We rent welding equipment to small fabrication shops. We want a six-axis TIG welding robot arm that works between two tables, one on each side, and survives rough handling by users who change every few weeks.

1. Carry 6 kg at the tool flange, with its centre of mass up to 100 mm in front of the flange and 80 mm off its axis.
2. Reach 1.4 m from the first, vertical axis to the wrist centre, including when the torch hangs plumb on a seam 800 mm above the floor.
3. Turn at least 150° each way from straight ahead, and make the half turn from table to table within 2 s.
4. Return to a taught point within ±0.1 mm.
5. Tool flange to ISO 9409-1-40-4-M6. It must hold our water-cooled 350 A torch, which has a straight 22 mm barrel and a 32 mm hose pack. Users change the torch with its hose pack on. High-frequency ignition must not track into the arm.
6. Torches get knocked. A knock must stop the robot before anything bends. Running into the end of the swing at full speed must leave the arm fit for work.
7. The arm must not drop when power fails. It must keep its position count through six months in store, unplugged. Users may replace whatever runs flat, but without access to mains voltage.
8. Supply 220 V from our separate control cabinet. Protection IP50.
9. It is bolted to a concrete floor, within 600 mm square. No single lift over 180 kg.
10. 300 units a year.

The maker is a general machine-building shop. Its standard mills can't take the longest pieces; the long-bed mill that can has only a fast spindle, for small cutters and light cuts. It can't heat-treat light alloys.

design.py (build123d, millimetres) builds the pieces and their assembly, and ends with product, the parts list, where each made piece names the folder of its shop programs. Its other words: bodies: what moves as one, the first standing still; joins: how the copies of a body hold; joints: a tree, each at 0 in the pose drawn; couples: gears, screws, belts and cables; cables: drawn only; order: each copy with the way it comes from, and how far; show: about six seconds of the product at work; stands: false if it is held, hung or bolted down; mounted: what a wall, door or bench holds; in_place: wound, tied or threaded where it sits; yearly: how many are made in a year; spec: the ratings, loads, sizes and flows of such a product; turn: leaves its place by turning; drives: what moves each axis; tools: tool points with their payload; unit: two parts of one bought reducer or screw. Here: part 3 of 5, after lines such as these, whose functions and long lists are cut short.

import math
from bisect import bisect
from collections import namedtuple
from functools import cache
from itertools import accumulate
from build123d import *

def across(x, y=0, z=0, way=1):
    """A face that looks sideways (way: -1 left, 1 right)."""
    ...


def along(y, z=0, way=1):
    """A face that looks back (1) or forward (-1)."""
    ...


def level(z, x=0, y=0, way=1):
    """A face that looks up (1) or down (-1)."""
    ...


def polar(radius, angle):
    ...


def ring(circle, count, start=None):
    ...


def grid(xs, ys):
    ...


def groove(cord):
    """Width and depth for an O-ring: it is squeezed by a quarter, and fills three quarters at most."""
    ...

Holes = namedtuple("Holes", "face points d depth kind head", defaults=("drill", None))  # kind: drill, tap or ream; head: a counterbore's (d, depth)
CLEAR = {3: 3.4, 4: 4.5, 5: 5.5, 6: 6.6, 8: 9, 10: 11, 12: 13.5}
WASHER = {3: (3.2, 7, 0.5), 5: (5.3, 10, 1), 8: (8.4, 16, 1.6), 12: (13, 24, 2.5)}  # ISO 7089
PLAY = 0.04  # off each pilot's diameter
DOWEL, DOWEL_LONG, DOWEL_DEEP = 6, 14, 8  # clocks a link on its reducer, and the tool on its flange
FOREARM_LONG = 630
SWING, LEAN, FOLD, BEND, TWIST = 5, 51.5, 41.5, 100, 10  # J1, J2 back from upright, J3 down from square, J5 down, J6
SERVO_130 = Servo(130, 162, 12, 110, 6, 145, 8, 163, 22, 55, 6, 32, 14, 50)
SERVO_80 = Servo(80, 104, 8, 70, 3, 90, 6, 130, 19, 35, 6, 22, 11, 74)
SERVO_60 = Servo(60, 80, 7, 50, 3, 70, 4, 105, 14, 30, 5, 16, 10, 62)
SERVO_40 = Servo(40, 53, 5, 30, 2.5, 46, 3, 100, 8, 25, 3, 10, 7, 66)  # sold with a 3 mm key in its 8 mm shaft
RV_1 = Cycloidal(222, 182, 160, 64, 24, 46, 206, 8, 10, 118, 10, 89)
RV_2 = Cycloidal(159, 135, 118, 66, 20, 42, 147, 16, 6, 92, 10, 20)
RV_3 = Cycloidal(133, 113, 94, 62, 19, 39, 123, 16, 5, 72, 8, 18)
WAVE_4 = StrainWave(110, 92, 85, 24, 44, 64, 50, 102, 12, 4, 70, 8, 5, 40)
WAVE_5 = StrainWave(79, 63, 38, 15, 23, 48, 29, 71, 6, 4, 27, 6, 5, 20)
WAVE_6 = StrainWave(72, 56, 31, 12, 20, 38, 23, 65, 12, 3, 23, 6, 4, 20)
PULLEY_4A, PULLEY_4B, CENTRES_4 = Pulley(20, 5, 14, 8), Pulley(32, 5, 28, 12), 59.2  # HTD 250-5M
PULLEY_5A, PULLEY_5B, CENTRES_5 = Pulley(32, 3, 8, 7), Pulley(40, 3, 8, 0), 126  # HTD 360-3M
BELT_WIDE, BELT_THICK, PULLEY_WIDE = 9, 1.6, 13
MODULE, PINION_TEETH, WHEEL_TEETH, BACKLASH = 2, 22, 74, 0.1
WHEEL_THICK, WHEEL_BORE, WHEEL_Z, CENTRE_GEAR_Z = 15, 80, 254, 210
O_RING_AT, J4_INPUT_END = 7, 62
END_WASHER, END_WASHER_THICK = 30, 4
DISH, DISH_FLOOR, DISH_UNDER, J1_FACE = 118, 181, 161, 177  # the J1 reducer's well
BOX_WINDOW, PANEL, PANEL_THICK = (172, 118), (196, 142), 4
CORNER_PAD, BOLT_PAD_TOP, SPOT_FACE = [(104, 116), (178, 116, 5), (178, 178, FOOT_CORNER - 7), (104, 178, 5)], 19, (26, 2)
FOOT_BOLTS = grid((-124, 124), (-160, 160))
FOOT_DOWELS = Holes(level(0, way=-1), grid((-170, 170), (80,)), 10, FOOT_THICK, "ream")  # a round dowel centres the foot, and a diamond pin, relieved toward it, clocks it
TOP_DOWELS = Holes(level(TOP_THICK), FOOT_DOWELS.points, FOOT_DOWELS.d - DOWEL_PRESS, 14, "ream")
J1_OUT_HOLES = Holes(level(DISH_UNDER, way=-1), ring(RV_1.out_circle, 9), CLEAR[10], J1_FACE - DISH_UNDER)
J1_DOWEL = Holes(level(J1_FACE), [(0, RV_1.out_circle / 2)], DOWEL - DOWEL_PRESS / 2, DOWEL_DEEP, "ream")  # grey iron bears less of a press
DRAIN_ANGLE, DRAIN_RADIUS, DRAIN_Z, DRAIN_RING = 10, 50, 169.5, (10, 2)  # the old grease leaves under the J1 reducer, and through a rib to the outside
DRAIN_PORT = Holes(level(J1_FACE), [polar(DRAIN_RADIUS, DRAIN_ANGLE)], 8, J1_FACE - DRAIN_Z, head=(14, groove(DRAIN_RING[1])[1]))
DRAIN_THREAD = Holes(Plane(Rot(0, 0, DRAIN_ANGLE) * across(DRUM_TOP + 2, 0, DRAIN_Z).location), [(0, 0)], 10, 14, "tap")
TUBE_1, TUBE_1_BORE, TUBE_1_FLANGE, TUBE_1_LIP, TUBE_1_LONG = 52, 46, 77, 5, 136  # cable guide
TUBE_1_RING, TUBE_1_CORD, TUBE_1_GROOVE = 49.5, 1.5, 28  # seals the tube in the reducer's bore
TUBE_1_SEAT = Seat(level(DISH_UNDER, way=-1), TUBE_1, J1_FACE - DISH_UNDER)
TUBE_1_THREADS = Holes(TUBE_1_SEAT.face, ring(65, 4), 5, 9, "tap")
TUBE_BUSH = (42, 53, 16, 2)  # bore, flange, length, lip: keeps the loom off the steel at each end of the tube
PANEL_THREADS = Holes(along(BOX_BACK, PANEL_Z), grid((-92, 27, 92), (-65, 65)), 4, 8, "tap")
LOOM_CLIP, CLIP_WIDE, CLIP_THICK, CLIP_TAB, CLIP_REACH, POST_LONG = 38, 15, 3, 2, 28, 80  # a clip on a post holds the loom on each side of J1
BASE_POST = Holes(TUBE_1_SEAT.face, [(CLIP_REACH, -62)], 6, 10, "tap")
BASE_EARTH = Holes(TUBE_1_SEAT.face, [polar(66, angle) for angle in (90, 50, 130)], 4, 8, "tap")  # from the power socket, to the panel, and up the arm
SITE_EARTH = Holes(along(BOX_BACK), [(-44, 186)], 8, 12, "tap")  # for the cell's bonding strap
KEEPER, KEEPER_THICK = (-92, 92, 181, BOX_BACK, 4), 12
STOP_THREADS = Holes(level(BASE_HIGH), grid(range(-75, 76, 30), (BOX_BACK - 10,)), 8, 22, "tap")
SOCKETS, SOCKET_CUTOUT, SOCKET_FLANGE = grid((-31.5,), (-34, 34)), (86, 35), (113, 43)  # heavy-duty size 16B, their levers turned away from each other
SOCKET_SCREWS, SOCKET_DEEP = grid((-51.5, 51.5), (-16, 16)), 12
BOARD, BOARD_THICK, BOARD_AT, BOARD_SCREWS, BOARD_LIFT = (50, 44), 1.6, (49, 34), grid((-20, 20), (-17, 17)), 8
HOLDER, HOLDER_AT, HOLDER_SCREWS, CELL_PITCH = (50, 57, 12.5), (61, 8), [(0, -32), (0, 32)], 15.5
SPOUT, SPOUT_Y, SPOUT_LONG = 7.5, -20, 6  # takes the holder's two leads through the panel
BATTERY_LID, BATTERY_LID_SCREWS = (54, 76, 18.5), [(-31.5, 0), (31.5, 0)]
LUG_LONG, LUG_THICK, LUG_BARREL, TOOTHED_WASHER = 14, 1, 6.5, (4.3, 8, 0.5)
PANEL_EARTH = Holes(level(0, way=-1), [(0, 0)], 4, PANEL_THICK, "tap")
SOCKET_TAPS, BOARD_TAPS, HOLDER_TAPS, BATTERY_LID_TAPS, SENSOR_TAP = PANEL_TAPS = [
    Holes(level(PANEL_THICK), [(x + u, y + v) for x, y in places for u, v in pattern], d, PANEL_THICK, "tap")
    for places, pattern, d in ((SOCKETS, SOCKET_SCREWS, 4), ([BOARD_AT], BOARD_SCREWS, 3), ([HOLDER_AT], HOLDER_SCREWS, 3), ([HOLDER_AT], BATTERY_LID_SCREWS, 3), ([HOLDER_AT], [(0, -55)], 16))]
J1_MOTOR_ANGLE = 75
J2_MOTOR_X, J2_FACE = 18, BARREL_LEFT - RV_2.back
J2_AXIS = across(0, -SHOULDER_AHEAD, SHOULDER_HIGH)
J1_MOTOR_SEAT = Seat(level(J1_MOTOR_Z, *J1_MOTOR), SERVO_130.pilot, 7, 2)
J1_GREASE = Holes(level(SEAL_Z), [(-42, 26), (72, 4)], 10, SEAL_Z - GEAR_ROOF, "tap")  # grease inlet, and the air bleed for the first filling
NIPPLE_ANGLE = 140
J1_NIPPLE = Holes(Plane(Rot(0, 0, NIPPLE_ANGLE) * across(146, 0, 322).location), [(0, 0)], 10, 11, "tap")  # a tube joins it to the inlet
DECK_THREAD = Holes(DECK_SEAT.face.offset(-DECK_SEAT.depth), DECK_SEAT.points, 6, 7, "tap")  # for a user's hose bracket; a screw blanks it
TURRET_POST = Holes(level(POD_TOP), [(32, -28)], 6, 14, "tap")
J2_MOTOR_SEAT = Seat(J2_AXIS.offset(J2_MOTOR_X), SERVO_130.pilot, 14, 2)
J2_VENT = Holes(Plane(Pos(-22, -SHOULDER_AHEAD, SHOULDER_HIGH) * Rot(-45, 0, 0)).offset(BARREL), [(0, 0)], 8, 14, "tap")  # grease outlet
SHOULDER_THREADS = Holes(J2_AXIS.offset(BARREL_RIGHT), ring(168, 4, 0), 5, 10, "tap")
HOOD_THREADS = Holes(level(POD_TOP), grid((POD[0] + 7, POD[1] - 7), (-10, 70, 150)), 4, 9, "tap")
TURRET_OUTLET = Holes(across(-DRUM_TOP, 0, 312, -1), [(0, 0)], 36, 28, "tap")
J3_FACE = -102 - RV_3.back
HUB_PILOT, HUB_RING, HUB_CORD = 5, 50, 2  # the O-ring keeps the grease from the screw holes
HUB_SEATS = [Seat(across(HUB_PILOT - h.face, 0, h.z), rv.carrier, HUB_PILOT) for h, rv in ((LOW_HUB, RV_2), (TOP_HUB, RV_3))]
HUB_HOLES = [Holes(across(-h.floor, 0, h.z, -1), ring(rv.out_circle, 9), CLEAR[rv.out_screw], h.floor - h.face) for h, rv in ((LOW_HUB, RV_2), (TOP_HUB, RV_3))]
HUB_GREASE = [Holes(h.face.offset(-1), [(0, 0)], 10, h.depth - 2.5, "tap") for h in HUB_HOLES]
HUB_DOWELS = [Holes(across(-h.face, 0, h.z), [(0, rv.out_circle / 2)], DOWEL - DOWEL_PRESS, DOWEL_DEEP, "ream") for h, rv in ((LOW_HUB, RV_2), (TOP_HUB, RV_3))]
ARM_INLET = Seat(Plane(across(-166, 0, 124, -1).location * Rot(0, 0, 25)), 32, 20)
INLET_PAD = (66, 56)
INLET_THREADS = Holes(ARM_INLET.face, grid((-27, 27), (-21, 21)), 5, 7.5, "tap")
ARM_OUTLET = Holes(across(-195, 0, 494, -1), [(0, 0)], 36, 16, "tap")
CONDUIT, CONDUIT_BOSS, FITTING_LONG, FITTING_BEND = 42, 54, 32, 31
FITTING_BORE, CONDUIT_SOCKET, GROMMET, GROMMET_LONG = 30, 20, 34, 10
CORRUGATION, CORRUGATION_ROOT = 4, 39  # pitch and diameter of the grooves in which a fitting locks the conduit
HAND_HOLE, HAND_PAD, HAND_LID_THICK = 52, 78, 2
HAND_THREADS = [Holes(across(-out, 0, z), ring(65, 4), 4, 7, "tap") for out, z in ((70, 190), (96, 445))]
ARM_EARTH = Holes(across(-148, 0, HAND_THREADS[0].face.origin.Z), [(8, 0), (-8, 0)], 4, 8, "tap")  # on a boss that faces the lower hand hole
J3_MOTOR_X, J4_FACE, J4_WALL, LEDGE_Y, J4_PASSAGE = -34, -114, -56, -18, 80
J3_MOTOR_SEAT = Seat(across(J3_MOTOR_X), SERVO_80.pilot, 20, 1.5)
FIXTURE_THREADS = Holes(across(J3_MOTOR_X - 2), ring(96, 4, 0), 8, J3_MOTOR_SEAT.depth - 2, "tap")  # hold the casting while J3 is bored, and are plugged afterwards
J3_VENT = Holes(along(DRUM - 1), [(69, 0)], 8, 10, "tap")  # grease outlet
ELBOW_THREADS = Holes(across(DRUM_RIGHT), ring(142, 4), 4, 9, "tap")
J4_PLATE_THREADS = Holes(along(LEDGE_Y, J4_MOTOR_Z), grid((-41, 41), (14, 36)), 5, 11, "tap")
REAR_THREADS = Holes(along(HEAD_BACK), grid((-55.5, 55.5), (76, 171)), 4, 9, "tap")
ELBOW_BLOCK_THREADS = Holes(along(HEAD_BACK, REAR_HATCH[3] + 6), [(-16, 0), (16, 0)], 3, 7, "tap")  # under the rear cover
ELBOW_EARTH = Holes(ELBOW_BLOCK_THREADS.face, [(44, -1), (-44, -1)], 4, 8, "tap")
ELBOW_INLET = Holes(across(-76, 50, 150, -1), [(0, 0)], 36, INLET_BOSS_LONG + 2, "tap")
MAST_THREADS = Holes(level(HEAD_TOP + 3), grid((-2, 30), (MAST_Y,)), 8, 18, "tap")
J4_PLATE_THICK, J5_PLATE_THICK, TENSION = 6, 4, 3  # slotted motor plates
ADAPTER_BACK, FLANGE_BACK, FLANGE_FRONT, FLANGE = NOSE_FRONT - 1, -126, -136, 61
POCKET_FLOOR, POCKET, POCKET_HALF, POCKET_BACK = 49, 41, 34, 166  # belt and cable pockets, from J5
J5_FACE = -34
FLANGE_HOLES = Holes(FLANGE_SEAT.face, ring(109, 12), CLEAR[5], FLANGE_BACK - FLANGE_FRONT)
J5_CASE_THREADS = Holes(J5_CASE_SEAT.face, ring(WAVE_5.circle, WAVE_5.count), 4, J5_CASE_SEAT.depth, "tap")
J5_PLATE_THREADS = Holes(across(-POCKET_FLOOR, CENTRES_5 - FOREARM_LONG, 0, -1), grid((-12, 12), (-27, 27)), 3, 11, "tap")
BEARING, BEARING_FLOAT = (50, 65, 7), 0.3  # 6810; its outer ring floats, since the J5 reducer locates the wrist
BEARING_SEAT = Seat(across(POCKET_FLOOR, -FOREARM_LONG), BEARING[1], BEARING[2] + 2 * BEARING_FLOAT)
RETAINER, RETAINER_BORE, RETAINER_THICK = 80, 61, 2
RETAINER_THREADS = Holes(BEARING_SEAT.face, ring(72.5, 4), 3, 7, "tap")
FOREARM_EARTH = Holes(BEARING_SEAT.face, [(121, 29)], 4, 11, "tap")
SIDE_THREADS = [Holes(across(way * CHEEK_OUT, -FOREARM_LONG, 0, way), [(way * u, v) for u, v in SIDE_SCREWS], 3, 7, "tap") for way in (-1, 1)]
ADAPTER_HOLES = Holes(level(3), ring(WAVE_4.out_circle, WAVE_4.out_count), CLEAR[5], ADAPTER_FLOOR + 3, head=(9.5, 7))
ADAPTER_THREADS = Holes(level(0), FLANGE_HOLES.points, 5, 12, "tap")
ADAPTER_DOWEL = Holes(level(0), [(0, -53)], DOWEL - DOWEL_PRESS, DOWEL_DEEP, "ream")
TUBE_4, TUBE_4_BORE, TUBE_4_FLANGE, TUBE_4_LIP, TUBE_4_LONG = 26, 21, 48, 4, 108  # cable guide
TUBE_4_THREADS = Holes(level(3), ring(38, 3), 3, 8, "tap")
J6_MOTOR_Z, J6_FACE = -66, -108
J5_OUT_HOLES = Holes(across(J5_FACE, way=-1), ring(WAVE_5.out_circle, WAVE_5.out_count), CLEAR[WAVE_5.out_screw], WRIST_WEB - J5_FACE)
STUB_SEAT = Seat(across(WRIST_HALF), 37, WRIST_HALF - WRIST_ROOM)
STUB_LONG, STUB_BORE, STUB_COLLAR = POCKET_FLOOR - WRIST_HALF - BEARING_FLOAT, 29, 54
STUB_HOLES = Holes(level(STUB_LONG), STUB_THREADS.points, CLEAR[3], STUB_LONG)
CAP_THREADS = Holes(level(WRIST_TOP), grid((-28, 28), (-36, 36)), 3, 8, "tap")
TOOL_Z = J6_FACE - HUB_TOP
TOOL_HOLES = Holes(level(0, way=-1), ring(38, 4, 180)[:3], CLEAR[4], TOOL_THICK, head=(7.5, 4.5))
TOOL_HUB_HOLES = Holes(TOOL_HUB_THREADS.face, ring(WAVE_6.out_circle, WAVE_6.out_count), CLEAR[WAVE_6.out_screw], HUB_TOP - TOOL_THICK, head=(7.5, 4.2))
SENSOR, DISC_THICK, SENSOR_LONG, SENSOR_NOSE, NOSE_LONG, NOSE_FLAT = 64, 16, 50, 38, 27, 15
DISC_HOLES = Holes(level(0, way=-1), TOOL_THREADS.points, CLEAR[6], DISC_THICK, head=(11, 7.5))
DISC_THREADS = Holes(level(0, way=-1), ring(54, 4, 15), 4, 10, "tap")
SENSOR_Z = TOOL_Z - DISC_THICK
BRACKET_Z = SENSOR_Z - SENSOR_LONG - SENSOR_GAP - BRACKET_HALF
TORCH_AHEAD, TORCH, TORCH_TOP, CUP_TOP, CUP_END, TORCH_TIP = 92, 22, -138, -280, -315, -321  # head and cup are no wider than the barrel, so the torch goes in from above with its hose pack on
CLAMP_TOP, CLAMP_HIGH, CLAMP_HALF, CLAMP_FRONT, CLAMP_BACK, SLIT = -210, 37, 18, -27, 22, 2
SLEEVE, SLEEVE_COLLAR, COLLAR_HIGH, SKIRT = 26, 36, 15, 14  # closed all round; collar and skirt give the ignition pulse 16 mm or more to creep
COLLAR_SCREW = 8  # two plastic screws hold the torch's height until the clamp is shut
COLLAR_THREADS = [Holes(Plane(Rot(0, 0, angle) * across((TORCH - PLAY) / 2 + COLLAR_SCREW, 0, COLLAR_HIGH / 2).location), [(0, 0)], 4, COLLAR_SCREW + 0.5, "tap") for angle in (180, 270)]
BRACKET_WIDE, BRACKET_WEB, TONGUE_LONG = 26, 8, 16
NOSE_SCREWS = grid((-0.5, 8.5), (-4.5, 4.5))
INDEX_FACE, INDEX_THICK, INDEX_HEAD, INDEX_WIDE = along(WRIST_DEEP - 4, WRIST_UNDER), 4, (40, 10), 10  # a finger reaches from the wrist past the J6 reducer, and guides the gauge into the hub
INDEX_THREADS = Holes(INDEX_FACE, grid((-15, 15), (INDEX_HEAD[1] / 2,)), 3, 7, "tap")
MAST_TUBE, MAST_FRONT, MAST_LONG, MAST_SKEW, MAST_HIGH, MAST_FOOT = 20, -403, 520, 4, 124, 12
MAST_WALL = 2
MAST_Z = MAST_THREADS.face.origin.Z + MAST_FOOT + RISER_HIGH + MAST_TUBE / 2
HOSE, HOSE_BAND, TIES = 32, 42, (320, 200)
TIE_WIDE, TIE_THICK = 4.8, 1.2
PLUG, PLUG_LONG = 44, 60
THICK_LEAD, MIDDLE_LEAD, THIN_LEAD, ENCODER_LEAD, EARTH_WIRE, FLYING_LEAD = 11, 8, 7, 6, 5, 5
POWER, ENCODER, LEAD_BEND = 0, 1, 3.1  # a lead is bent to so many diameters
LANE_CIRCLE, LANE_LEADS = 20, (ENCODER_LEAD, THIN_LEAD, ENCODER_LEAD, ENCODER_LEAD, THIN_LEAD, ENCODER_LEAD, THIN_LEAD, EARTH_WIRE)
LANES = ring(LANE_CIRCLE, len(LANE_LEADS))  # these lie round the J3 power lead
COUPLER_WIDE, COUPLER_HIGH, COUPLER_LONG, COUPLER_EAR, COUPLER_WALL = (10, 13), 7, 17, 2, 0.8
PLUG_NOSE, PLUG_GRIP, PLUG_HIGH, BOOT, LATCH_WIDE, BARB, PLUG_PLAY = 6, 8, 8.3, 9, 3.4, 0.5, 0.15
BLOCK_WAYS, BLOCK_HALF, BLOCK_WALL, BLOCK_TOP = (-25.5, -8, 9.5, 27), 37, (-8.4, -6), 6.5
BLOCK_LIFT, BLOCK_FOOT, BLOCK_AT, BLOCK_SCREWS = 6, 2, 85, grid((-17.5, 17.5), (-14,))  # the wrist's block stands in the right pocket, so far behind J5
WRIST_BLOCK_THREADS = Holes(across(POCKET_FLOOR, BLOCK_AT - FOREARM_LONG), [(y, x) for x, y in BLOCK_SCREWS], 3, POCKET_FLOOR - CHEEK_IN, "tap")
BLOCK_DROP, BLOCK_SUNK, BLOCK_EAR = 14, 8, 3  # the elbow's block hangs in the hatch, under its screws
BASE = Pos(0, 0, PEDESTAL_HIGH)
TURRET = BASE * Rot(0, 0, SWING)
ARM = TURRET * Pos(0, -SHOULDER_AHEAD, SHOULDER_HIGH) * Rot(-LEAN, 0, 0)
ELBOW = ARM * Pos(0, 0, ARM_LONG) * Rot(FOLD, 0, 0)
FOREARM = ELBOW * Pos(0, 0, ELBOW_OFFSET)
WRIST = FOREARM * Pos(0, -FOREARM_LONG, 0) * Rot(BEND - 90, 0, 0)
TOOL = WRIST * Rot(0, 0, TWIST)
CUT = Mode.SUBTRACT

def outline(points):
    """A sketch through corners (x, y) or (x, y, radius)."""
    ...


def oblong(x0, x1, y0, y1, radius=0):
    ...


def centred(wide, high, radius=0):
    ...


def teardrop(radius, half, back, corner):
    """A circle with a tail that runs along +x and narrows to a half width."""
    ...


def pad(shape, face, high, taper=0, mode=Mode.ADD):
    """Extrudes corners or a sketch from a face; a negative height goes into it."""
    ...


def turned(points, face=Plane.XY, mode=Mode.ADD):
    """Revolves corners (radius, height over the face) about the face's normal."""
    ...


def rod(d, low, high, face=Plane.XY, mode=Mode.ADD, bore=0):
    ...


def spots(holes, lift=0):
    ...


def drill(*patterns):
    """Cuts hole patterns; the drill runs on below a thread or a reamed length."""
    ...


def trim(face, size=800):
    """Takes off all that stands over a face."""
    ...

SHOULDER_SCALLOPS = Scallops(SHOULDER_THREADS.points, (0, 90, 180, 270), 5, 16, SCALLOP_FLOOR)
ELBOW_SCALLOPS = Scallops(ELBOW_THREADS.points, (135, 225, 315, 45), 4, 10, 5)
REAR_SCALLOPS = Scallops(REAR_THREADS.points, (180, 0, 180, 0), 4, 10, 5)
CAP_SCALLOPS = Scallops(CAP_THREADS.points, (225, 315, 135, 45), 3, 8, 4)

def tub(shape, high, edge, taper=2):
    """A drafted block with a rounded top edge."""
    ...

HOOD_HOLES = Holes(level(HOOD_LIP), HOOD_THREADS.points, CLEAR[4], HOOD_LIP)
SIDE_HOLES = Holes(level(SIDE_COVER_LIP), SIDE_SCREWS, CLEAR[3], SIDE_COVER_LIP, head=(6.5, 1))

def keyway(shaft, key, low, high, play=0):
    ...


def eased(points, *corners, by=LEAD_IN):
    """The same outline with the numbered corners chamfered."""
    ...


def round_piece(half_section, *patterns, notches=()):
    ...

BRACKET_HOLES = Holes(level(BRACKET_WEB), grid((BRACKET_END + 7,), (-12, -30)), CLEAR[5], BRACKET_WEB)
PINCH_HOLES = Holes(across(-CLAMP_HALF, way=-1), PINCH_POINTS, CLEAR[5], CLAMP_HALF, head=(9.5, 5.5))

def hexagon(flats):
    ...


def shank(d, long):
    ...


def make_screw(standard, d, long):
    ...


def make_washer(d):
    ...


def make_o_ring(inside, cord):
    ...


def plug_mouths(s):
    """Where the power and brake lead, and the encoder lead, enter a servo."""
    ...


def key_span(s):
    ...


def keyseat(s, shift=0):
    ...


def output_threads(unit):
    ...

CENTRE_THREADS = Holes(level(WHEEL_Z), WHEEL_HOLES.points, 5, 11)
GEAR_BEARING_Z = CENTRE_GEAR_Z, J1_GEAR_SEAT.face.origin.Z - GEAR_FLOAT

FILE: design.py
def make_wave_output(w, hollow):
    return round_piece(eased([(hollow / 2, 0), ((w.output - PLAY) / 2, 0), ((w.output - PLAY) / 2, w.front - 0.2), (hollow / 2, w.front - 0.2)], 1), output_threads(w))


J4_INPUT_THREADS = Holes(level(J4_INPUT_END), ring(34, 4), 3, 8)


def make_j4_input():
    return round_piece(oblong(PULLEY_4B.bore / 2, (WAVE_4.bore - PLAY) / 2, WAVE_4.front, J4_INPUT_END), J4_INPUT_THREADS)


J5_KEY_SHIFT = WAVE_5.length + 1 + PULLEY_WIDE / 2 - sum(key_span(SERVO_40)) / 2  # the J5 input takes the same key as its motor, in the middle of its pulley


def make_j5_input():
    with BuildPart() as shaft:
        rod(WAVE_5.bore, WAVE_5.front, WAVE_5.length)
        rod(PULLEY_5B.bore, WAVE_5.length, WAVE_5.length + 1 + PULLEY_WIDE)
        pad(oblong(-5, 5, PULLEY_5B.bore / 2 - 0.5, 5), level(WAVE_5.length + 2), PULLEY_WIDE, mode=CUT)  # flat for the set screw
        keyseat(SERVO_40, J5_KEY_SHIFT)
    return shaft.part


def pulley_radius(p):
    return p.teeth * p.pitch / (2 * math.pi) - {3: 0.38, 5: 0.57}[p.pitch]


def set_screw_hole(p):
    """Radial, in the hub or else between the teeth."""
    reach = p.bore / 2 + 6 if p.hub else pulley_radius(p)
    return Holes(along(reach, PULLEY_WIDE + p.hub / 2 if p.hub else PULLEY_WIDE / 2), [(0, 0)], 4, reach - p.bore / 2 + 1)


def make_pulley(p):
    """The motors' pulleys have flanges; the large ones have none, so that the belt slides on with its motor."""
    tips, on_motor = pulley_radius(p), p in (PULLEY_4A, PULLEY_5A)
    with BuildPart() as pulley:
        with BuildSketch():
            Circle(tips)
            with PolarLocations(tips - 0.1 * p.pitch, p.teeth):
                Circle(0.3 * p.pitch, mode=CUT)
        extrude(amount=PULLEY_WIDE)
        if on_motor:
            for z in (0, PULLEY_WIDE - 1.5):
                rod(2 * tips + 4, z, z + 1.5)
        if p.hub:
            rod(p.bore + 12, PULLEY_WIDE, PULLEY_WIDE + p.hub)
        rod(p.bore, 0, PULLEY_WIDE + p.hub, mode=CUT)
        if p is PULLEY_4B:
            rod(WAVE_4.bore + 6, PULLEY_WIDE, PULLEY_WIDE + p.hub + 3, bore=WAVE_4.bore)  # its pilot on the wave generator
            drill(Holes(level(0, way=-1), J4_INPUT_THREADS.points, CLEAR[3], PULLEY_WIDE + p.hub))
        else:
            drill(set_screw_hole(p))
            keyway(p.bore, (SERVO_60 if p is PULLEY_4A else SERVO_40).key, 0, PULLEY_WIDE + p.hub)
    return pulley.part


def make_belt(large, small, centres):
    """From the large pulley at the origin to the small one on +x."""
    lean = math.degrees(math.acos((pulley_radius(large) - pulley_radius(small)) / centres))
    with BuildPart() as belt:
        with BuildSketch(level((PULLEY_WIDE - BELT_WIDE) / 2)):
            for extra, mode in ((BELT_THICK, Mode.ADD), (0, CUT)):
                big, little = pulley_radius(large) + extra, pulley_radius(small) + extra
                (x0, y0), (x1, y1) = polar(big, lean), polar(little, lean)
                with BuildLine():
                    ThreePointArc((x0, y0), (-big, 0), (x0, -y0))
                    Line((x0, -y0), (centres + x1, -y1))
                    ThreePointArc((centres + x1, -y1), (centres + little, 0), (centres + x1, y1))
                    Line((centres + x1, y1), (x0, y0))
                make_face(mode=mode)
        extrude(amount=BELT_WIDE)
    return belt.part


GROMMET_SEAT = FITTING_LONG - CONDUIT_SOCKET - GROMMET_LONG
FITTING_RIBS = [(d / 2, FITTING_LONG - k * CORRUGATION + z) for k in (4, 3, 2, 1) for d, z in ((CONDUIT + 0.5, 0), (CORRUGATION_ROOT, 0), (CONDUIT + 0.5, 2))]  # the teeth of its locking clip
FITTING_MOUTH = [(FITTING_BORE / 2, GROMMET_SEAT), (GROMMET / 2, GROMMET_SEAT), (GROMMET / 2, FITTING_LONG - CONDUIT_SOCKET), (CONDUIT / 2 + 0.25, FITTING_LONG - CONDUIT_SOCKET), *FITTING_RIBS, (CONDUIT / 2 + 0.25, FITTING_LONG)]


def make_grommet():
    """Grips each lead where the loom enters a conduit"""
    return round_piece(eased(oblong(MIDDLE_LEAD / 2, GROMMET / 2 + 0.25, 0, GROMMET_LONG), 1, 2), *(Holes(level(GROMMET_LONG), [at], d, GROMMET_LONG) for at, d in zip(ring(LANE_CIRCLE, len(LANES), 0), LANE_LEADS)))


def make_stub_grommet():
    """Makes the J6 leads fast to the wrist"""
    return round_piece(eased(oblong(0, STUB_BORE / 2 + 0.25, 0, 8), 1, 2), Holes(level(8), [(x, z + J6_MOTOR_Z) for x, _, z in plug_mouths(SERVO_40)], FLYING_LEAD, 8))


def make_tube_bush():
    inside, flange, long, lip = TUBE_BUSH
    return round_piece([(inside / 2, lip, 1.8), (inside / 2, lip - long, 0.8), (TUBE_1_BORE / 2 + 0.05, lip - long, 0.8), (TUBE_1_BORE / 2 + 0.05, 0), (flange / 2, 0), (flange / 2, lip)])


def make_loom_clip():
    """Its screw is at the origin, and the loom runs along y."""
    loop = along(0, LOOM_CLIP / 2 + CLIP_THICK).shift_origin((CLIP_REACH, 0, LOOM_CLIP / 2 + CLIP_THICK))
    with BuildPart() as clip:
        pad(oblong(-7, CLIP_REACH + 4, -CLIP_WIDE / 2, CLIP_WIDE / 2), level(0), CLIP_TAB)
        rod(LOOM_CLIP + 2 * CLIP_THICK - 1, -CLIP_WIDE / 2, CLIP_WIDE / 2, loop, bore=LOOM_CLIP)
        rod(CLEAR[6], 0, CLIP_TAB, mode=CUT)
    return clip.part


def boot(wide, high, y, way):
    """The shrunk-on strain relief of a plug or coupler."""
    loft([along(y) * outline(centred(wide, high, 1)), along(y + way * BOOT) * outline(centred(THIN_LEAD + 1, THIN_LEAD + 0.6, THIN_LEAD / 2))])


@cache
def make_coupler(kind):
    """It snaps into a window by two ears; its pins are left out"""
    wide, (back, front) = COUPLER_WIDE[kind], BLOCK_WALL
    neck, tip = wide / 2 + COUPLER_EAR - PLUG_PLAY, wide / 2 + COUPLER_EAR + BARB
    with BuildPart() as coupler:
        pad(centred(wide, COUPLER_HIGH), along(0), -COUPLER_LONG)
        pad(oblong(-neck, neck, back, front - 0.5), level(-1.5), 3)
        pad(oblong(-tip, tip, back - 1.2, back), level(-1.5), 3)
        for side in (-1, 1):
            pad([(side * x, y) for x, y in ((wide / 2, 0), (tip, front + PLUG_PLAY), (tip - 0.7, front + PLUG_PLAY), (wide / 2 - 0.7, 0))], level(-1.5), 3)
        pad(centred(wide - 2 * COUPLER_WALL, COUPLER_HIGH - 2 * COUPLER_WALL), along(0), -PLUG_NOSE - PLUG_PLAY, mode=CUT)
        pad(oblong(-LATCH_WIDE / 2 - PLUG_PLAY, LATCH_WIDE / 2 + PLUG_PLAY, -5, PLUG_PLAY - 2.5), level(0), COUPLER_HIGH, mode=CUT)  # for the plug's latch
        boot(wide, COUPLER_HIGH, -COUPLER_LONG, -1)
    return coupler.part


@cache
def make_plug(kind):
    wide, top, gap = COUPLER_WIDE[kind], COUPLER_HIGH / 2, 2 * COUPLER_WALL + PLUG_PLAY
    with BuildPart() as plug:
        pad(centred(wide, PLUG_HIGH), along(0), PLUG_GRIP)
        pad(centred(wide - gap, COUPLER_HIGH - gap), along(0), -PLUG_NOSE)
        latch = [(-2.5, -BARB), (-2.5, 1.2), (3, 1.2), (3, 0), (4, 0), (4, 1.2), (9, 2), (9, 3), (4, 2), (-4.7, 2), (-4.7, 0.5), (-3, -BARB)]
        pad([(y, top + z) for y, z in latch], across(-LATCH_WIDE / 2), LATCH_WIDE)
        boot(wide, PLUG_HIGH, PLUG_GRIP, 1)
    return plug.part


def coupler_wall(low):
    pad(oblong(-BLOCK_HALF, BLOCK_HALF, *BLOCK_WALL), level(low), BLOCK_TOP - low)
    for k, x in enumerate(BLOCK_WAYS):
        pad(centred(COUPLER_WIDE[k % 2] + 2 * COUPLER_EAR, COUPLER_HIGH + 2 * PLUG_PLAY), along(0).shift_origin((x, 0, 0)), -COUPLER_LONG, mode=CUT)


def make_elbow_plug_block():
    low = -PLUG_HIGH / 2 - 0.35 - BLOCK_EAR
    with BuildPart() as block:
        coupler_wall(low)
        pad(oblong(-BLOCK_HALF, BLOCK_HALF, BLOCK_WALL[0], BLOCK_SUNK + BLOCK_EAR), level(low), BLOCK_EAR)
        pad(oblong(-24, 24, -BLOCK_DROP - 4, low + 2, 2), along(BLOCK_SUNK), BLOCK_EAR)
        drill(Holes(along(BLOCK_SUNK + BLOCK_EAR, -BLOCK_DROP), ELBOW_BLOCK_THREADS.points, CLEAR[3], BLOCK_EAR))
    return block.part


def make_wrist_plug_block():
    with BuildPart() as block:
        coupler_wall(-BLOCK_LIFT)
        pad(oblong(-BLOCK_HALF, BLOCK_HALF, -COUPLER_LONG - 2, BLOCK_WALL[1]), level(-BLOCK_LIFT), BLOCK_FOOT)
        drill(Holes(level(BLOCK_FOOT - BLOCK_LIFT), BLOCK_SCREWS, CLEAR[3], BLOCK_FOOT))
    return block.part


def make_band_clamp():
    with BuildPart() as clamp:
        rod(51.6, -4.5, 4.5, bore=50)
        pad(oblong(-8, 8, 25.2, 32, 2), level(-4.5), 9)
    return clamp.part


def make_grease_nipple():
    with BuildPart() as nipple:
        turned([(0, -20), (4, -20), (4, -10), (5, -10), (5, 12), (2.4, 14), (3.25, 17, 1), (2, 20), (0, 20)])
        pad(hexagon(14), level(0), 8)
    return nipple.part


def make_grease_elbow():
    with BuildPart() as elbow:
        turned([*shank(10, 8), (5, 17, 2), (0, 17)])
        pad(hexagon(12), level(0), 4)
        rod(9, 0, 16, along(0, 11))
    return elbow.part


def make_straight_fitting():
    with BuildPart() as fitting:
        turned([(0, -12), (18, -12), (18, 0), (24, 0), (24, 12), (25.5, 13), (25.5, FITTING_LONG, 2), (0, FITTING_LONG)])
        pad(hexagon(48.5), level(0), 8)
        turned([(0, -12), (FITTING_BORE / 2, -12), *FITTING_MOUTH, (0, FITTING_LONG)], mode=CUT)
    return fitting.part


def conduit_bend():
    mouth = along(-FITTING_BEND, FITTING_BEND, -1)
    with BuildPart() as bend:
        with BuildSketch():
            Circle(CONDUIT / 2 + 1)
            Circle(FITTING_BORE / 2, mode=CUT)
        revolve(axis=Axis((0, -FITTING_BEND, 0), (1, 0, 0)), revolution_arc=90)
        turned([(FITTING_BORE / 2, 0), *FITTING_MOUTH, (25, FITTING_LONG, 2), (25, 2), (24, 0)], mouth)
    return bend.part


def make_flanged_fitting():
    with BuildPart() as fitting:
        pad(centred(*INLET_PAD, 7), level(0), 5)
        drill(Holes(level(5), INLET_THREADS.points, CLEAR[5], 5), Holes(level(5), [(0, 0)], ARM_INLET.d + 3, 5))
        add(conduit_bend())
    return fitting.part


def make_swivel_fitting():
    with BuildPart() as fitting:
        rod(TURRET_OUTLET.d, -12, 0, bore=FITTING_BORE - 1)
        add(conduit_bend())
    return fitting.part


TIE_HEAD = oblong(-HOSE_BAND / 2 - 5, -HOSE_BAND / 2 - 0.5, -3, 3, 0.5)


def make_cable_tie():
    """Round the mast's boom and the hose pack on it."""
    with BuildPart() as tie:
        for out, mode in ((TIE_THICK, Mode.ADD), (0, CUT)):
            pad(teardrop(HOSE_BAND / 2 + out, MAST_TUBE / 2 + out, HOSE / 2 + MAST_TUBE + out, MAST_WALL + 1 + out), level(-TIE_WIDE / 2), TIE_WIDE, mode=mode)
        pad(TIE_HEAD, level(-3.5), 7)
    return tie.part


def make_conduit_tie():
    """Round the hose pack, and in a corrugation of the conduit on its +x side."""
    with BuildPart() as tie:
        with BuildSketch(level(-TIE_WIDE / 2, HOSE_BAND / 2)):
            SlotCenterToCenter(HOSE_BAND, CONDUIT - 1 + 2 * TIE_THICK)
            SlotCenterToCenter(HOSE_BAND, CONDUIT - 1, mode=CUT)
        extrude(amount=TIE_WIDE)
        pad(TIE_HEAD, level(-3.5), 7)
    return tie.part


def make_hose_tie():
    """Holds the gas hose and the sensor lead, on its +x side, to the hose pack."""
    with BuildPart() as tie:
        for out, mode in ((TIE_THICK, Mode.ADD), (0, CUT)):
            pad(teardrop(HOSE / 2 + out, 7 + out, HOSE / 2 + 4.5 + out, 2.5 + out), level(-TIE_WIDE / 2), TIE_WIDE, mode=mode)
        pad(TIE_HEAD, level(-3.5, (HOSE_BAND - HOSE) / 2), 7)
    return tie.part


def make_hose_clip():
    """The tie at the top of the mast: a band on a ribbed plug in the end of the post"""
    with BuildPart() as clip:
        pad(centred(MAST_TUBE, MAST_TUBE, MAST_WALL + 1), level(-HOSE / 2 - 3), 3)
        pad(centred(MAST_TUBE - 2 * MAST_WALL, MAST_TUBE - 2 * MAST_WALL, 1), level(-HOSE / 2 - 3), -14)
        rod(HOSE_BAND + 3, -3, 3, along(0, (HOSE_BAND - HOSE) / 2), bore=HOSE_BAND)
        pad(oblong(-HOSE_BAND / 2 - 2.2, -HOSE_BAND / 2 - 0.7, -2.5, 2.5), level(0), 40)  # the band's tail
    return clip.part


def make_torch_plug():
    return round_piece([(0, 0), (6.5, 0, 1), (6.5, 14), (PLUG / 2 - 3, 14), (PLUG / 2 - 3, 4), (PLUG / 2, 4, 1), (PLUG / 2, PLUG_LONG, 1), (0, PLUG_LONG)])


def make_earth_lug():
    with BuildPart() as lug:
        pad(oblong(-4, 4, -4, LUG_LONG - 2, 3.5), level(0), LUG_THICK)
        rod(LUG_BARREL - 0.4, LUG_LONG - 8, LUG_LONG, along(0, LUG_BARREL / 2))
        rod(4.3, 0, LUG_THICK, mode=CUT)
    return lug.part


def make_earth_washer():
    inside, outside, thick = TOOTHED_WASHER
    return round_piece(oblong(inside / 2, outside / 2, 0, thick))


def make_socket():
    with BuildPart() as socket:
        pad(oblong(-47.7, 47.7, 5, 36, 1), level(12), 12)  # locking lever
        pad(oblong(-46.5, 46.5, 14, 31), level(12), 12, mode=CUT)
        pad(centred(93, SOCKET_FLANGE[1], 5), level(4), 24)
        pad(centred(*SOCKET_FLANGE, 4), level(0), 4)
        pad(centred(85, 35, 3), level(28), -8, mode=CUT)
        pad(centred(SOCKET_CUTOUT[0] - 2, SOCKET_CUTOUT[1] - 1, 2), level(0), -PANEL_THICK - SOCKET_DEEP)
        drill(Holes(level(4), SOCKET_SCREWS, CLEAR[4], 4), Holes(level(20), grid(range(-27, 28, 6), range(-9, 10, 6)), 2.5, 6))  # its contacts
    return socket.part


def make_sensor_socket():
    with BuildPart() as socket:
        turned([*shank(16, 10), (7.5, 0), (7.5, 13), (6, 13), (6, 5), (0, 5)])
        pad(hexagon(19), level(0), 4)
    return socket.part


SENSOR_PLUG_LONG = 36


def make_sensor_plug():
    return round_piece([*shank(12, 7), (7.5, 0), (7.5, 12), (6, 14), (4, SENSOR_PLUG_LONG), (0, SENSOR_PLUG_LONG)])


def make_spacer(d, flats, long, stud_long):
    with BuildPart() as spacer:
        pad(hexagon(flats), level(0), long)
        turned([*shank(d, stud_long), (0, 0)])
        rod(d, long - 2 * d, long, mode=CUT)
    return spacer.part


def make_cell_holder():
    with BuildPart() as holder:
        pad(centred(*HOLDER[:2], 2), level(0), HOLDER[2])
        pad(centred(10, 72, 3), level(0), 3)
        rod(SPOUT, -SPOUT_LONG, 0, level(0, 0, SPOUT_Y))
        for k in (-1, 0, 1):
            rod(14.6, -25.3, 25.3, Plane((k * CELL_PITCH, 0, 8.65), x_dir=(0, 0, 1), z_dir=(0, 1, 0)), CUT)
            pad(centred(13.6, 50.6), level(8.65, k * CELL_PITCH), HOLDER[2], mode=CUT)
        drill(Holes(level(3), HOLDER_SCREWS, CLEAR[3], 3))
    return holder.part


def make_battery_lid():
    wide, long, high = BATTERY_LID
    with BuildPart() as lid:
        add(tub(centred(wide, long, 3), high, 2, 0))
        pad(centred(wide + 17, 10, 3), level(0), 3)
        pad(centred(wide - 3, long - 3, 1.5), level(0), high - 1.5, mode=CUT)
        drill(Holes(level(3), BATTERY_LID_SCREWS, CLEAR[3], 3))
    return lid.part


def make_cell():
    return round_piece([(0, 0), (7.15, 0, 0.5), (7.15, 49.1, 0.5), (2.55, 49.1), (2.55, 50.3), (0, 50.3)])


SENSOR_HOLES = Holes(level(-SENSOR_LONG, way=-1), DISC_THREADS.points, CLEAR[4], SENSOR_LONG, head=(7.8, SENSOR_LONG - 22))
SWITCH_LOW = -50
NOSE_THREADS = Holes(along(-NOSE_FLAT, BRACKET_Z - SENSOR_Z, -1), NOSE_SCREWS, 4, 10)


def make_sensor_body():
    r = SENSOR / 2
    setting_screws = [Holes(Plane(Rot(0, 0, angle) * across(r + 0.5, 0, -13).location), [(0, 0)], 2.5, 2.9, head=(5, 1.5)) for angle in (220, 240, 260)]  # their sunk heads
    return round_piece([(0, 0), (r, 0, 1), (r, -20, 1), (r - 2, -20), (r - 2, -22), (r, -22, 1), (r, -38, 1), (r - 3, -40), (r - 3, -SENSOR_LONG, 4), (0, -SENSOR_LONG)], SENSOR_HOLES, *setting_screws)


def make_sensor_nose():
    with BuildPart() as nose:
        turned([(0, 0), (SENSOR_NOSE / 2 + 3, 0), (SENSOR_NOSE / 2, -NOSE_LONG, 4), (0, -NOSE_LONG)], level(-SENSOR_LONG))
        trim(NOSE_THREADS.face)
        drill(NOSE_THREADS)
    return nose.part


def make_sensor_switch():
    with BuildPart() as switch:
        pad(oblong(20, SENSOR / 2 + 13, -12, 12, 3), level(SWITCH_LOW), 32)
        rod(SENSOR, -70, 0, mode=CUT)
    return switch.part


HEAD_Z, COLLET_Z = CLAMP_TOP - CLAMP_HIGH - SKIRT, CUP_TOP + 10
KNOB_THREAD = Holes(across(TORCH / 2 + 0.5, 0, HEAD_Z - 5), [(0, 0)], 3, 8)


def make_torch_body():
    return round_piece([(0, TORCH_TOP), ((TORCH - PLAY) / 2, TORCH_TOP, 1), ((TORCH - PLAY) / 2, HEAD_Z), (0, HEAD_Z)])


def make_torch_head():
    return round_piece([(0, HEAD_Z), ((TORCH - PLAY) / 2, HEAD_Z, 1), ((TORCH - PLAY) / 2, CUP_TOP, 1), (4, CUP_TOP), (4, COLLET_Z), (0, COLLET_Z)], KNOB_THREAD)


def make_collet_knob():
    return round_piece([*shank(KNOB_THREAD.d, KNOB_THREAD.depth - 1), (3, 0), (3, 6, 1.5), (0, 6)])


def make_collet_body():
    return round_piece([(1.2, COLLET_Z), (4, COLLET_Z), (4, CUP_TOP), (6, CUP_TOP), (6, CUP_TOP - 10), (3, CUP_TOP - 20), (1.2, CUP_TOP - 20)])


def make_gas_cup():
    return round_piece([(6, CUP_TOP), (9, CUP_TOP), (10.5, CUP_END + 7, 6), (6.5, CUP_END), (4.5, CUP_END), (6, CUP_END + 8)])


def make_electrode():
    return round_piece([(0, COLLET_Z), (1.2, COLLET_Z), (1.2, TORCH_TIP + 5), (0.2, TORCH_TIP), (0, TORCH_TIP)])


# ---------------------------------------------------------------- places

def on(frame, face, lift=0):
    return frame * face.location * Pos(0, 0, lift)


def over(frame, holes, lift=0):
    """A place at each hole, lifted by what the screw clamps or sunk into its counterbore."""
    return [frame * spot for spot in spots(holes, lift - (holes.head[1] if holes.head else 0))]


def point(frame, *p):
    return [round(v, 3) for v in (frame * Pos(*p)).position] if p else point(frame, 0, 0, 0)


def way(frame, *v):
    return [round(c, 6) for c in ((frame * Pos(*v)).position - frame.position).normalized()]


FLIP = Rot(0, 180, 0)
PANEL_AT = on(BASE, PANEL_THREADS.face)
BOARD_PLACE = on(PANEL_AT, level(-BOARD_LIFT, *BOARD_AT, -1))
HOLDER_PLACE = on(PANEL_AT, level(PANEL_THICK, *HOLDER_AT))
SENSOR_SOCKET_AT = over(PANEL_AT, SENSOR_TAP)[0]
SENSOR_PLUG_AT = SENSOR_SOCKET_AT * Pos(0, 0, 13)
TUBE_BUSHES = [on(BASE, TUBE_1_SEAT.face, TUBE_1_LIP), on(BASE, level(DISH_UNDER + TUBE_1_LONG))]
LOOM_POSTS = [over(BASE, BASE_POST)[0] * Rot(0, 0, 180), over(TURRET, TURRET_POST)[0] * Rot(0, 0, 90)]
NIPPLE_AT, GREASE_ELBOW_AT = on(TURRET, J1_NIPPLE.face), over(TURRET, J1_GREASE)[0] * Rot(0, 0, NIPPLE_ANGLE - 90)
REDUCER = {1: TURRET * Pos(0, 0, J1_FACE) * Rot(0, 0, -15), 2: on(TURRET, J2_AXIS, J2_FACE), 3: on(ELBOW, across(J3_FACE)),
           4: on(FOREARM, along(J4_FACE)), 5: on(FOREARM, across(J5_FACE, -FOREARM_LONG, 0, -1)), 6: on(WRIST, level(J6_FACE))}
J4_PLATE_AT = on(ELBOW, J4_PLATE_THREADS.face)
J5_PLATE_AT = on(FOREARM, J5_PLATE_THREADS.face, J5_PLATE_THICK) * FLIP
MOTOR = {1: on(TURRET, J1_MOTOR_SEAT.face) * Rot(0, 0, 180), 2: on(TURRET, J2_MOTOR_SEAT.face) * Rot(0, 0, 180), 3: on(ELBOW, J3_MOTOR_SEAT.face),
         4: J4_PLATE_AT * Pos(0, 0, J4_PLATE_THICK), 5: J5_PLATE_AT * Pos(0, 0, J5_PLATE_THICK) * Rot(0, 0, -90), 6: on(WRIST, level(J6_MOTOR_Z)) * Rot(0, 0, -90)}
SERVO = {1: SERVO_130, 2: SERVO_130, 3: SERVO_80, 4: SERVO_60, 5: SERVO_40, 6: SERVO_40}
ROTOR = {**MOTOR, 1: MOTOR[1] * Rot(0, 0, J1_MOTOR_ANGLE)}

PINION_AT = ROTOR[1] * Pos(0, 0, -SERVO_130.shaft_long - 0.5)
WHEEL_AT = TURRET * Rot(0, 0, J1_MOTOR_ANGLE + 180 / WHEEL_TEETH)
GEAR_BEARINGS = [BASE * Pos(0, 0, z) for z in GEAR_BEARING_Z]
STEM = {2: 22, 3: 28, 6: 5}  # how far each reducer's input reaches past the servo's shaft
PULLEY_4B_AT = REDUCER[4] * Pos(0, 0, J4_INPUT_END + PULLEY_4B.hub + PULLEY_WIDE) * FLIP
PULLEY_4A_AT = REDUCER[4] * Pos(0, -CENTRES_4, J4_INPUT_END + PULLEY_4B.hub)
PULLEY_5B_AT = REDUCER[5] * Pos(0, 0, WAVE_5.length + 1)
PULLEY_5A_AT = MOTOR[5] * Pos(0, 0, POCKET_FLOOR + J5_FACE - WAVE_5.length - 1 - PULLEY_WIDE)
ADAPTER_AT = on(FOREARM, along(FLANGE_BACK, way=-1))
TUBE_4_AT = ADAPTER_AT * Pos(0, 0, 3) * FLIP
STUB_AT = on(WRIST, STUB_SEAT.face)
BEARING_AT = on(FOREARM, BEARING_SEAT.face, -BEARING[2] - BEARING_FLOAT)
FORK_COVERS = [on(FOREARM, SIDE_THREADS[0].face) * Rot(0, 0, 180), on(FOREARM, SIDE_THREADS[1].face)]
TURRET_FITTING, ARM_FITTING = on(TURRET, TURRET_OUTLET.face) * Rot(0, 0, 70), on(ARM, ARM_INLET.face)
FITTINGS = [on(ARM, ARM_OUTLET.face), on(ELBOW, ELBOW_INLET.face)]
TOOL_AT, SENSOR_AT, TORCH_AT = TOOL * Pos(0, 0, TOOL_Z), TOOL * Pos(0, 0, SENSOR_Z), TOOL * Pos(0, -TORCH_AHEAD, 0)
SWITCH_AT = SENSOR_AT * Rot(0, 0, 185)
BRACKET_AT = on(TOOL, across(-BRACKET_WIDE / 2, 0, BRACKET_Z))
CLAMP_AT = TORCH_AT * Pos(0, 0, CLAMP_TOP)
MAST_AT = ELBOW * Pos(0, MAST_FRONT, MAST_Z) * Rot(0, 0, MAST_SKEW)
TORCH_PLUG_AT = Pos(-375, -45, PLUG / 2) * Rot(0, 0, 30) * Rot(-90, 0, 0)
FOOT_PINS = [BASE * Pos(x, y, -TOP_DOWELS.depth) for x, y in FOOT_DOWELS.points]
LINK_DOWELS = [over(frame, holes, -DOWEL_DEEP)[0] for frame, holes in ((BASE, J1_DOWEL), (ARM, HUB_DOWELS[0]), (ARM, HUB_DOWELS[1]), (ADAPTER_AT, ADAPTER_DOWEL))]
ELBOW_BLOCK_AT = ELBOW * Pos(ELBOW_BLOCK_THREADS.face.origin) * Pos(0, -BLOCK_SUNK, -BLOCK_DROP) * FLIP
WRIST_BLOCK_AT = on(FOREARM, WRIST_BLOCK_THREADS.face, BLOCK_LIFT) * Rot(0, 0, -90)
COUPLERS = [[block * Pos(x, 0, 0) for block in (ELBOW_BLOCK_AT, WRIST_BLOCK_AT) for x in BLOCK_WAYS[kind::2]] for kind in (POWER, ENCODER)]
EARTH_LUGS = [place * Rot(0, 0, angle)  # each on a toothed washer, and turned toward its wire
              for frame, holes, angles in ((PANEL_AT, PANEL_EARTH, (90,)), (BASE, BASE_EARTH, (0, -40, 40)), (ARM, ARM_EARTH, (180, 0)), (ELBOW, ELBOW_EARTH, (180, 180)), (FOREARM, FOREARM_EARTH, (-120,)))
              for place, angle in zip(over(frame, holes, TOOTHED_WASHER[2]), angles)]


def motor_screws(axis):
    s = SERVO[axis]
    return [MOTOR[axis] * Pos(x, y, s.lip) for x, y in ring(s.circle, 4)]


def case_screws(axis, unit):
    return over(REDUCER[axis], Holes(level(unit.front, way=-1), ring(unit.circle, unit.count), unit.screw, 0))


def end_screw(axis):
    return [MOTOR[axis] * Pos(0, 0, -SERVO[axis].shaft_long - STEM[axis]) * FLIP]


def set_screw(place, p, flat=0):
    return [on(place, along(p.bore / 2 - flat + 5, set_screw_hole(p).face.origin.Z))]


CAP, BUTTON, GRUB = "ISO4762", "ISO7380", "ISO4026"
# Cap screws are class 12.9, and fully torqued in iron and steel. They get medium threadlocker, as do the set screws, which only keep the keyed pulleys from sliding.
# Grease, vent and fixture plugs go in with thread sealant.
# Where thread or head bears on aluminium (the foundry heat-treats the links to T6) they get M3 1.1, M4 2.5, M5 4.5, M6 8 and M8 18 N m; the J3 case screws get 7 N m.
SCREWS = {  # standard, thread, length, places
    "Foot bolt": (CAP, 12, 40, [BASE * Pos(x, y, BOLT_PAD_TOP + WASHER[12][2]) for x, y in FOOT_BOLTS]),
    "Panel screw": (BUTTON, 4, 10, over(BASE, PANEL_THREADS, PANEL_THICK)),
    "Socket screw": (CAP, 4, 8, over(PANEL_AT, SOCKET_TAPS, 4)),
    "Board screw": (CAP, 3, 6, [BOARD_PLACE * Pos(x, y, BOARD_THICK) for x, y in BOARD_SCREWS]),
    "Holder screw": (CAP, 3, 6, over(PANEL_AT, HOLDER_TAPS, 3)),
    "Battery lid screw": (CAP, 3, 6, over(PANEL_AT, BATTERY_LID_TAPS, 3)),
    "Earth screw": (CAP, 4, 8, [place * Pos(0, 0, LUG_THICK) for place in EARTH_LUGS]),
    "Bonding screw": (CAP, 8, 12, over(BASE, SITE_EARTH, WASHER[8][2])),
    "Keeper screw": (CAP, 8, 30, over(BASE, STOP_THREADS, KEEPER_THICK)),
    "Clip screw": (CAP, 6, 12, [place * Pos(0, 0, POST_LONG + CLIP_TAB) for place in LOOM_POSTS]),
    "Block screw": (BUTTON, 3, 8, over(ELBOW, ELBOW_BLOCK_THREADS, BLOCK_EAR) + over(FOREARM, WRIST_BLOCK_THREADS, BLOCK_FOOT)),
    "J1 case screw": (CAP, 10, 35, case_screws(1, RV_1)),
    "J1 output screw": (CAP, 10, 35, over(BASE, J1_OUT_HOLES)),
    "J1 tube screw": (CAP, 5, 12, over(BASE, TUBE_1_THREADS, TUBE_1_LIP)),
    "J1 wheel screw": (CAP, 5, 25, over(WHEEL_AT, CENTRE_THREADS, WHEEL_THICK)),
    "J1 shaft screw": (CAP, 6, 16, [PINION_AT * FLIP * Pos(0, 0, END_WASHER_THICK)]),
    "J1 motor screw": (CAP, 8, 25, motor_screws(1)),
    "J2 case screw": (CAP, 6, 35, case_screws(2, RV_2)),
    "J2 output screw": (CAP, 10, 35, over(ARM, HUB_HOLES[0])),
    "J2 shaft screw": (CAP, 6, 35, end_screw(2)),
    "J2 motor screw": (CAP, 8, 25, motor_screws(2)),
    "J3 case screw": (CAP, 5, 30, case_screws(3, RV_3)),
    "J3 output screw": (CAP, 8, 30, over(ARM, HUB_HOLES[1])),
    "J3 shaft screw": (CAP, 6, 40, end_screw(3)),
    "J3 motor screw": (CAP, 6, 20, motor_screws(3)),
    "J4 case screw": (CAP, 4, 30, case_screws(4, WAVE_4)),
    "J4 output screw": (CAP, 5, 16, over(ADAPTER_AT, ADAPTER_HOLES)),
    "J4 pulley screw": (CAP, 3, 30, over(REDUCER[4], J4_INPUT_THREADS, PULLEY_4B.hub + PULLEY_WIDE)),
    "J4 motor screw": (CAP, 4, 12, motor_screws(4)),
    "J4 plate screw": (CAP, 5, 16, over(ELBOW, J4_PLATE_THREADS, J4_PLATE_THICK + WASHER[5][2])),
    "J4 tube screw": (CAP, 3, 10, over(ADAPTER_AT, TUBE_4_THREADS, TUBE_4_LIP)),
    "Forearm screw": (CAP, 5, 20, over(ADAPTER_AT, ADAPTER_THREADS, FLANGE_HOLES.depth)),
    "J5 case screw": (CAP, 4, 16, over(FOREARM, J5_CASE_THREADS, WAVE_5.back - WAVE_5.front)),
    "J5 output screw": (CAP, 5, 16, [spot * FLIP for spot in over(WRIST, J5_OUT_HOLES, -J5_OUT_HOLES.depth)]),
    "J5 motor screw": (CAP, 3, 8, motor_screws(5)),
    "J5 plate screw": (CAP, 3, 10, over(FOREARM, J5_PLATE_THREADS, J5_PLATE_THICK + WASHER[3][2])),
    "Stub screw": (CAP, 3, 20, over(STUB_AT, STUB_HOLES)),
    "Retainer screw": (BUTTON, 3, 8, over(FOREARM, RETAINER_THREADS, RETAINER_THICK)),
    "J6 case screw": (CAP, 3, 30, case_screws(6, WAVE_6)),
    "J6 output screw": (CAP, 4, 12, over(TOOL_AT, TOOL_HUB_HOLES)),
    "Index screw": (BUTTON, 3, 10, over(WRIST, INDEX_THREADS, INDEX_THICK)),
    "Flange screw": (CAP, 4, 12, over(TOOL_AT, TOOL_HOLES)),
    "J6 shaft screw": (CAP, 3, 10, end_screw(6)),
    "J6 motor screw": (CAP, 3, 12, motor_screws(6)),
    "Set screw": (GRUB, 4, 5, set_screw(PULLEY_4A_AT, PULLEY_4A) + set_screw(PULLEY_5A_AT, PULLEY_5A) + set_screw(PULLEY_5B_AT, PULLEY_5B, 0.5)),
    "Grease plug": (GRUB, 10, 10, over(BASE, DRAIN_THREAD, -1) + over(TURRET, J1_GREASE)[1:] + over(ARM, HUB_GREASE[0]) + over(ARM, HUB_GREASE[1])),
    "Vent plug": (GRUB, 8, 8, over(TURRET, J2_VENT, -1) + over(ELBOW, J3_VENT, -1)),
    "Fixture plug": (GRUB, 8, 8, over(ELBOW, FIXTURE_THREADS)),
    "Deck screw": (CAP, 6, 8, over(TURRET, DECK_THREAD)),
    "Hood screw": (BUTTON, 4, 12, over(on(TURRET, HOOD_THREADS.face), HOOD_HOLES)),
    "Shoulder cover screw": (CAP, 5, 16, over(TURRET, SHOULDER_THREADS, SHOULDER_SCALLOPS.floor)),
    "Lid screw": (BUTTON, 4, 8, over(ARM, HAND_THREADS[0], HAND_LID_THICK) + over(ARM, HAND_THREADS[1], HAND_LID_THICK)),
    "Fitting screw": (CAP, 5, 12, over(ARM, INLET_THREADS, 5)),
    "Elbow cover screw": (CAP, 4, 12, over(ELBOW, ELBOW_THREADS, ELBOW_SCALLOPS.floor)),
    "Rear cover screw": (CAP, 4, 12, over(ELBOW, REAR_THREADS, REAR_SCALLOPS.floor)),
    "Fork cover screw": (BUTTON, 3, 8, over(FORK_COVERS[0], SIDE_HOLES) + over(FORK_COVERS[1], SIDE_HOLES)),
    "Cap screw": (CAP, 3, 10, over(WRIST, CAP_THREADS, CAP_SCALLOPS.floor)),
    "Disc screw": (CAP, 6, 16, over(SENSOR_AT, DISC_HOLES)),
    "Sensor screw": (CAP, 4, 30, over(SENSOR_AT, SENSOR_HOLES)),
    "Bracket screw": (CAP, 4, 16, over(SENSOR_AT, NOSE_THREADS, BRACKET_WEB)),
    "Tongue screw": (CAP, 5, 16, [spot * FLIP for spot in over(BRACKET_AT, BRACKET_HOLES, -BRACKET_WEB)]),
    "Pinch screw": (CAP, 5, 35, over(CLAMP_AT, PINCH_HOLES)),  # their ends stand out of the clamp
    "Collar screw": (CAP, 4, COLLAR_SCREW, [on(CLAMP_AT, holes.face) for holes in COLLAR_THREADS]),
    "Mast screw": (CAP, 8, 25, over(ELBOW, MAST_THREADS, MAST_FOOT)),
}


def pilot_ring(frame, seat):
    return seat.d, seat.cord, on(frame, seat.face, -groove(seat.cord)[1] / 2)


O_RINGS = {  # inside, cord, place; they close the grease spaces of J1 to J3
    **{f"J{axis} case O-ring": (rv.spigot - 3, 2, REDUCER[axis] * Pos(0, 0, rv.back + O_RING_AT)) for axis, rv in ((1, RV_1), (2, RV_2), (3, RV_3))},
    "J1 motor O-ring": pilot_ring(TURRET, J1_MOTOR_SEAT), "J2 motor O-ring": pilot_ring(TURRET, J2_MOTOR_SEAT), "J3 motor O-ring": pilot_ring(ELBOW, J3_MOTOR_SEAT),
    "J1 tube O-ring": (TUBE_1_RING, TUBE_1_CORD, BASE * Pos(0, 0, DISH_UNDER + TUBE_1_GROOVE + groove(TUBE_1_CORD)[0] / 2)),
    "J1 drain O-ring": (*DRAIN_RING, over(BASE, DRAIN_PORT, DRAIN_PORT.head[1] / 2)[0]),
    **{f"J{axis} hub O-ring": (HUB_RING, HUB_CORD, on(ARM, seat.face, -seat.depth - groove(HUB_CORD)[1] / 2)) for axis, seat in zip((2, 3), HUB_SEATS)},
}


def o_ring(name):
    *size, place = O_RINGS[name]
    return place * make_o_ring(*size)


def screws(name):
    *size, places = SCREWS[name]
    return [place * make_screw(*size) for place in places]


def washers(name):
    _, d, _, places = SCREWS[name]
    return [place * Pos(0, 0, -WASHER[d][2]) * make_washer(d) for place in places]


# ---------------------------------------------------------------- cable runs; a run is a list of marks (link, place, direction)

FRAMES = {"base": BASE, "turret": TURRET, "upper arm": ARM, "elbow": ELBOW, "forearm": FOREARM, "wrist": WRIST, "tool": TOOL}


def corner(link, x, y, z, radius=0, frame=None):
    return link, Vector(point(frame or FRAMES[link], x, y, z)), radius


def mark(link, at, toward, frame=None):
    return link, Vector(point(frame or FRAMES[link], *at)), Vector(way(frame or FRAMES[link], *toward))


def bent(*corners):
    """Straights from corner to corner, with a bend of each corner's radius."""
    marks = [(*corners[0][:2], (corners[1][1] - corners[0][1]).normalized())]
    for (_, a, _), (link, p, radius), (_, b, _) in zip(corners, corners[1:], corners[2:]):
        u, v = (p - a).normalized(), (b - p).normalized()
        turn, inward = math.radians(u.get_angle(v)), (v - u * u.dot(v)).normalized()
        start, steps = p - u * (radius * math.tan(turn / 2)), math.ceil(turn / 0.6)
        marks += [(link, start + (u * math.sin(t) + inward * (1 - math.cos(t))) * radius, u * math.cos(t) + inward * math.sin(t)) for t in (turn * k / steps for k in range(steps + 1))]
    return marks + [(*corners[-1][:2], (corners[-1][1] - corners[-2][1]).normalized())]


def draped(*places):
    """A smooth run through the places, between a first and a last mark."""
    return [places[0], *((link, p, ((p - a).normalized() * (b - p).length + (b - p).normalized() * (p - a).length).normalized()) for (_, a, _), (link, p, _), (_, b, _) in zip(places, places[1:], places[2:])), places[-1]]


def beside(marks, offset):
    """The same run, shifted sideways; the shift turns with it."""
    out, last = [], marks[0][2]
    for link, p, toward in marks:
        offset, last = offset - (last + toward) * (offset.dot(toward) / (1 + last.dot(toward))), toward
        out.append((link, p + offset, toward))
    return out


def backward(marks):
    return [(link, p, -toward) for link, p, toward in marks[::-1]]


def cable(d, finish, marks):
    marks = [a for a, b in zip(marks, marks[1:]) if (b[1] - a[1]).length > 0.1] + marks[-1:]
    return {"d": d, "finish": finish, "through": [[link, [round(c, 3) for c in p], [round(c, 5) for c in toward]] for link, p, toward in marks]}


def fitting_bend(link, place):
    """The corner and the mouth of an elbow fitting."""
    return corner(link, 0, 0, FITTING_BEND, FITTING_BEND, place), corner(link, 0, -FITTING_BEND - FITTING_LONG, FITTING_BEND, frame=place)


def onward(run, radius, straight, *corners):
    """Goes straight on from the end of a run, and then by the corners."""
    link, p, toward = run[-1]
    return run + bent(run[-1], *((*c[:2], c[2] or radius) for c in ((link, p + toward * straight, 0), *corners)))[1:]


def into(link, frame, mouth, approach):
    """The last two corners of a lead that enters a plug or lug along the frame's y."""
    x, y, z = mouth
    return corner(link, x, y + approach, z, frame=frame), corner(link, x, y, z, frame=frame)


def lane_shift(*lanes):
    return sum((Vector(point(Rot(0, 0, SWING), *lane)) for lane in lanes), Vector())


# The loom's centre line. J1 twists it over the 0.46 m between its two clips, J4 over the 0.61 m between the plug blocks; at J2 and J3 it bends in a conduit
LOW_RUN, HIGH_RUN = (holes.face.offset(POST_LONG + CLIP_THICK + LOOM_CLIP / 2).origin.Z for holes in (BASE_POST, TURRET_POST))
ARCH_Y = TURRET_POST.points[0][1] + CLIP_REACH
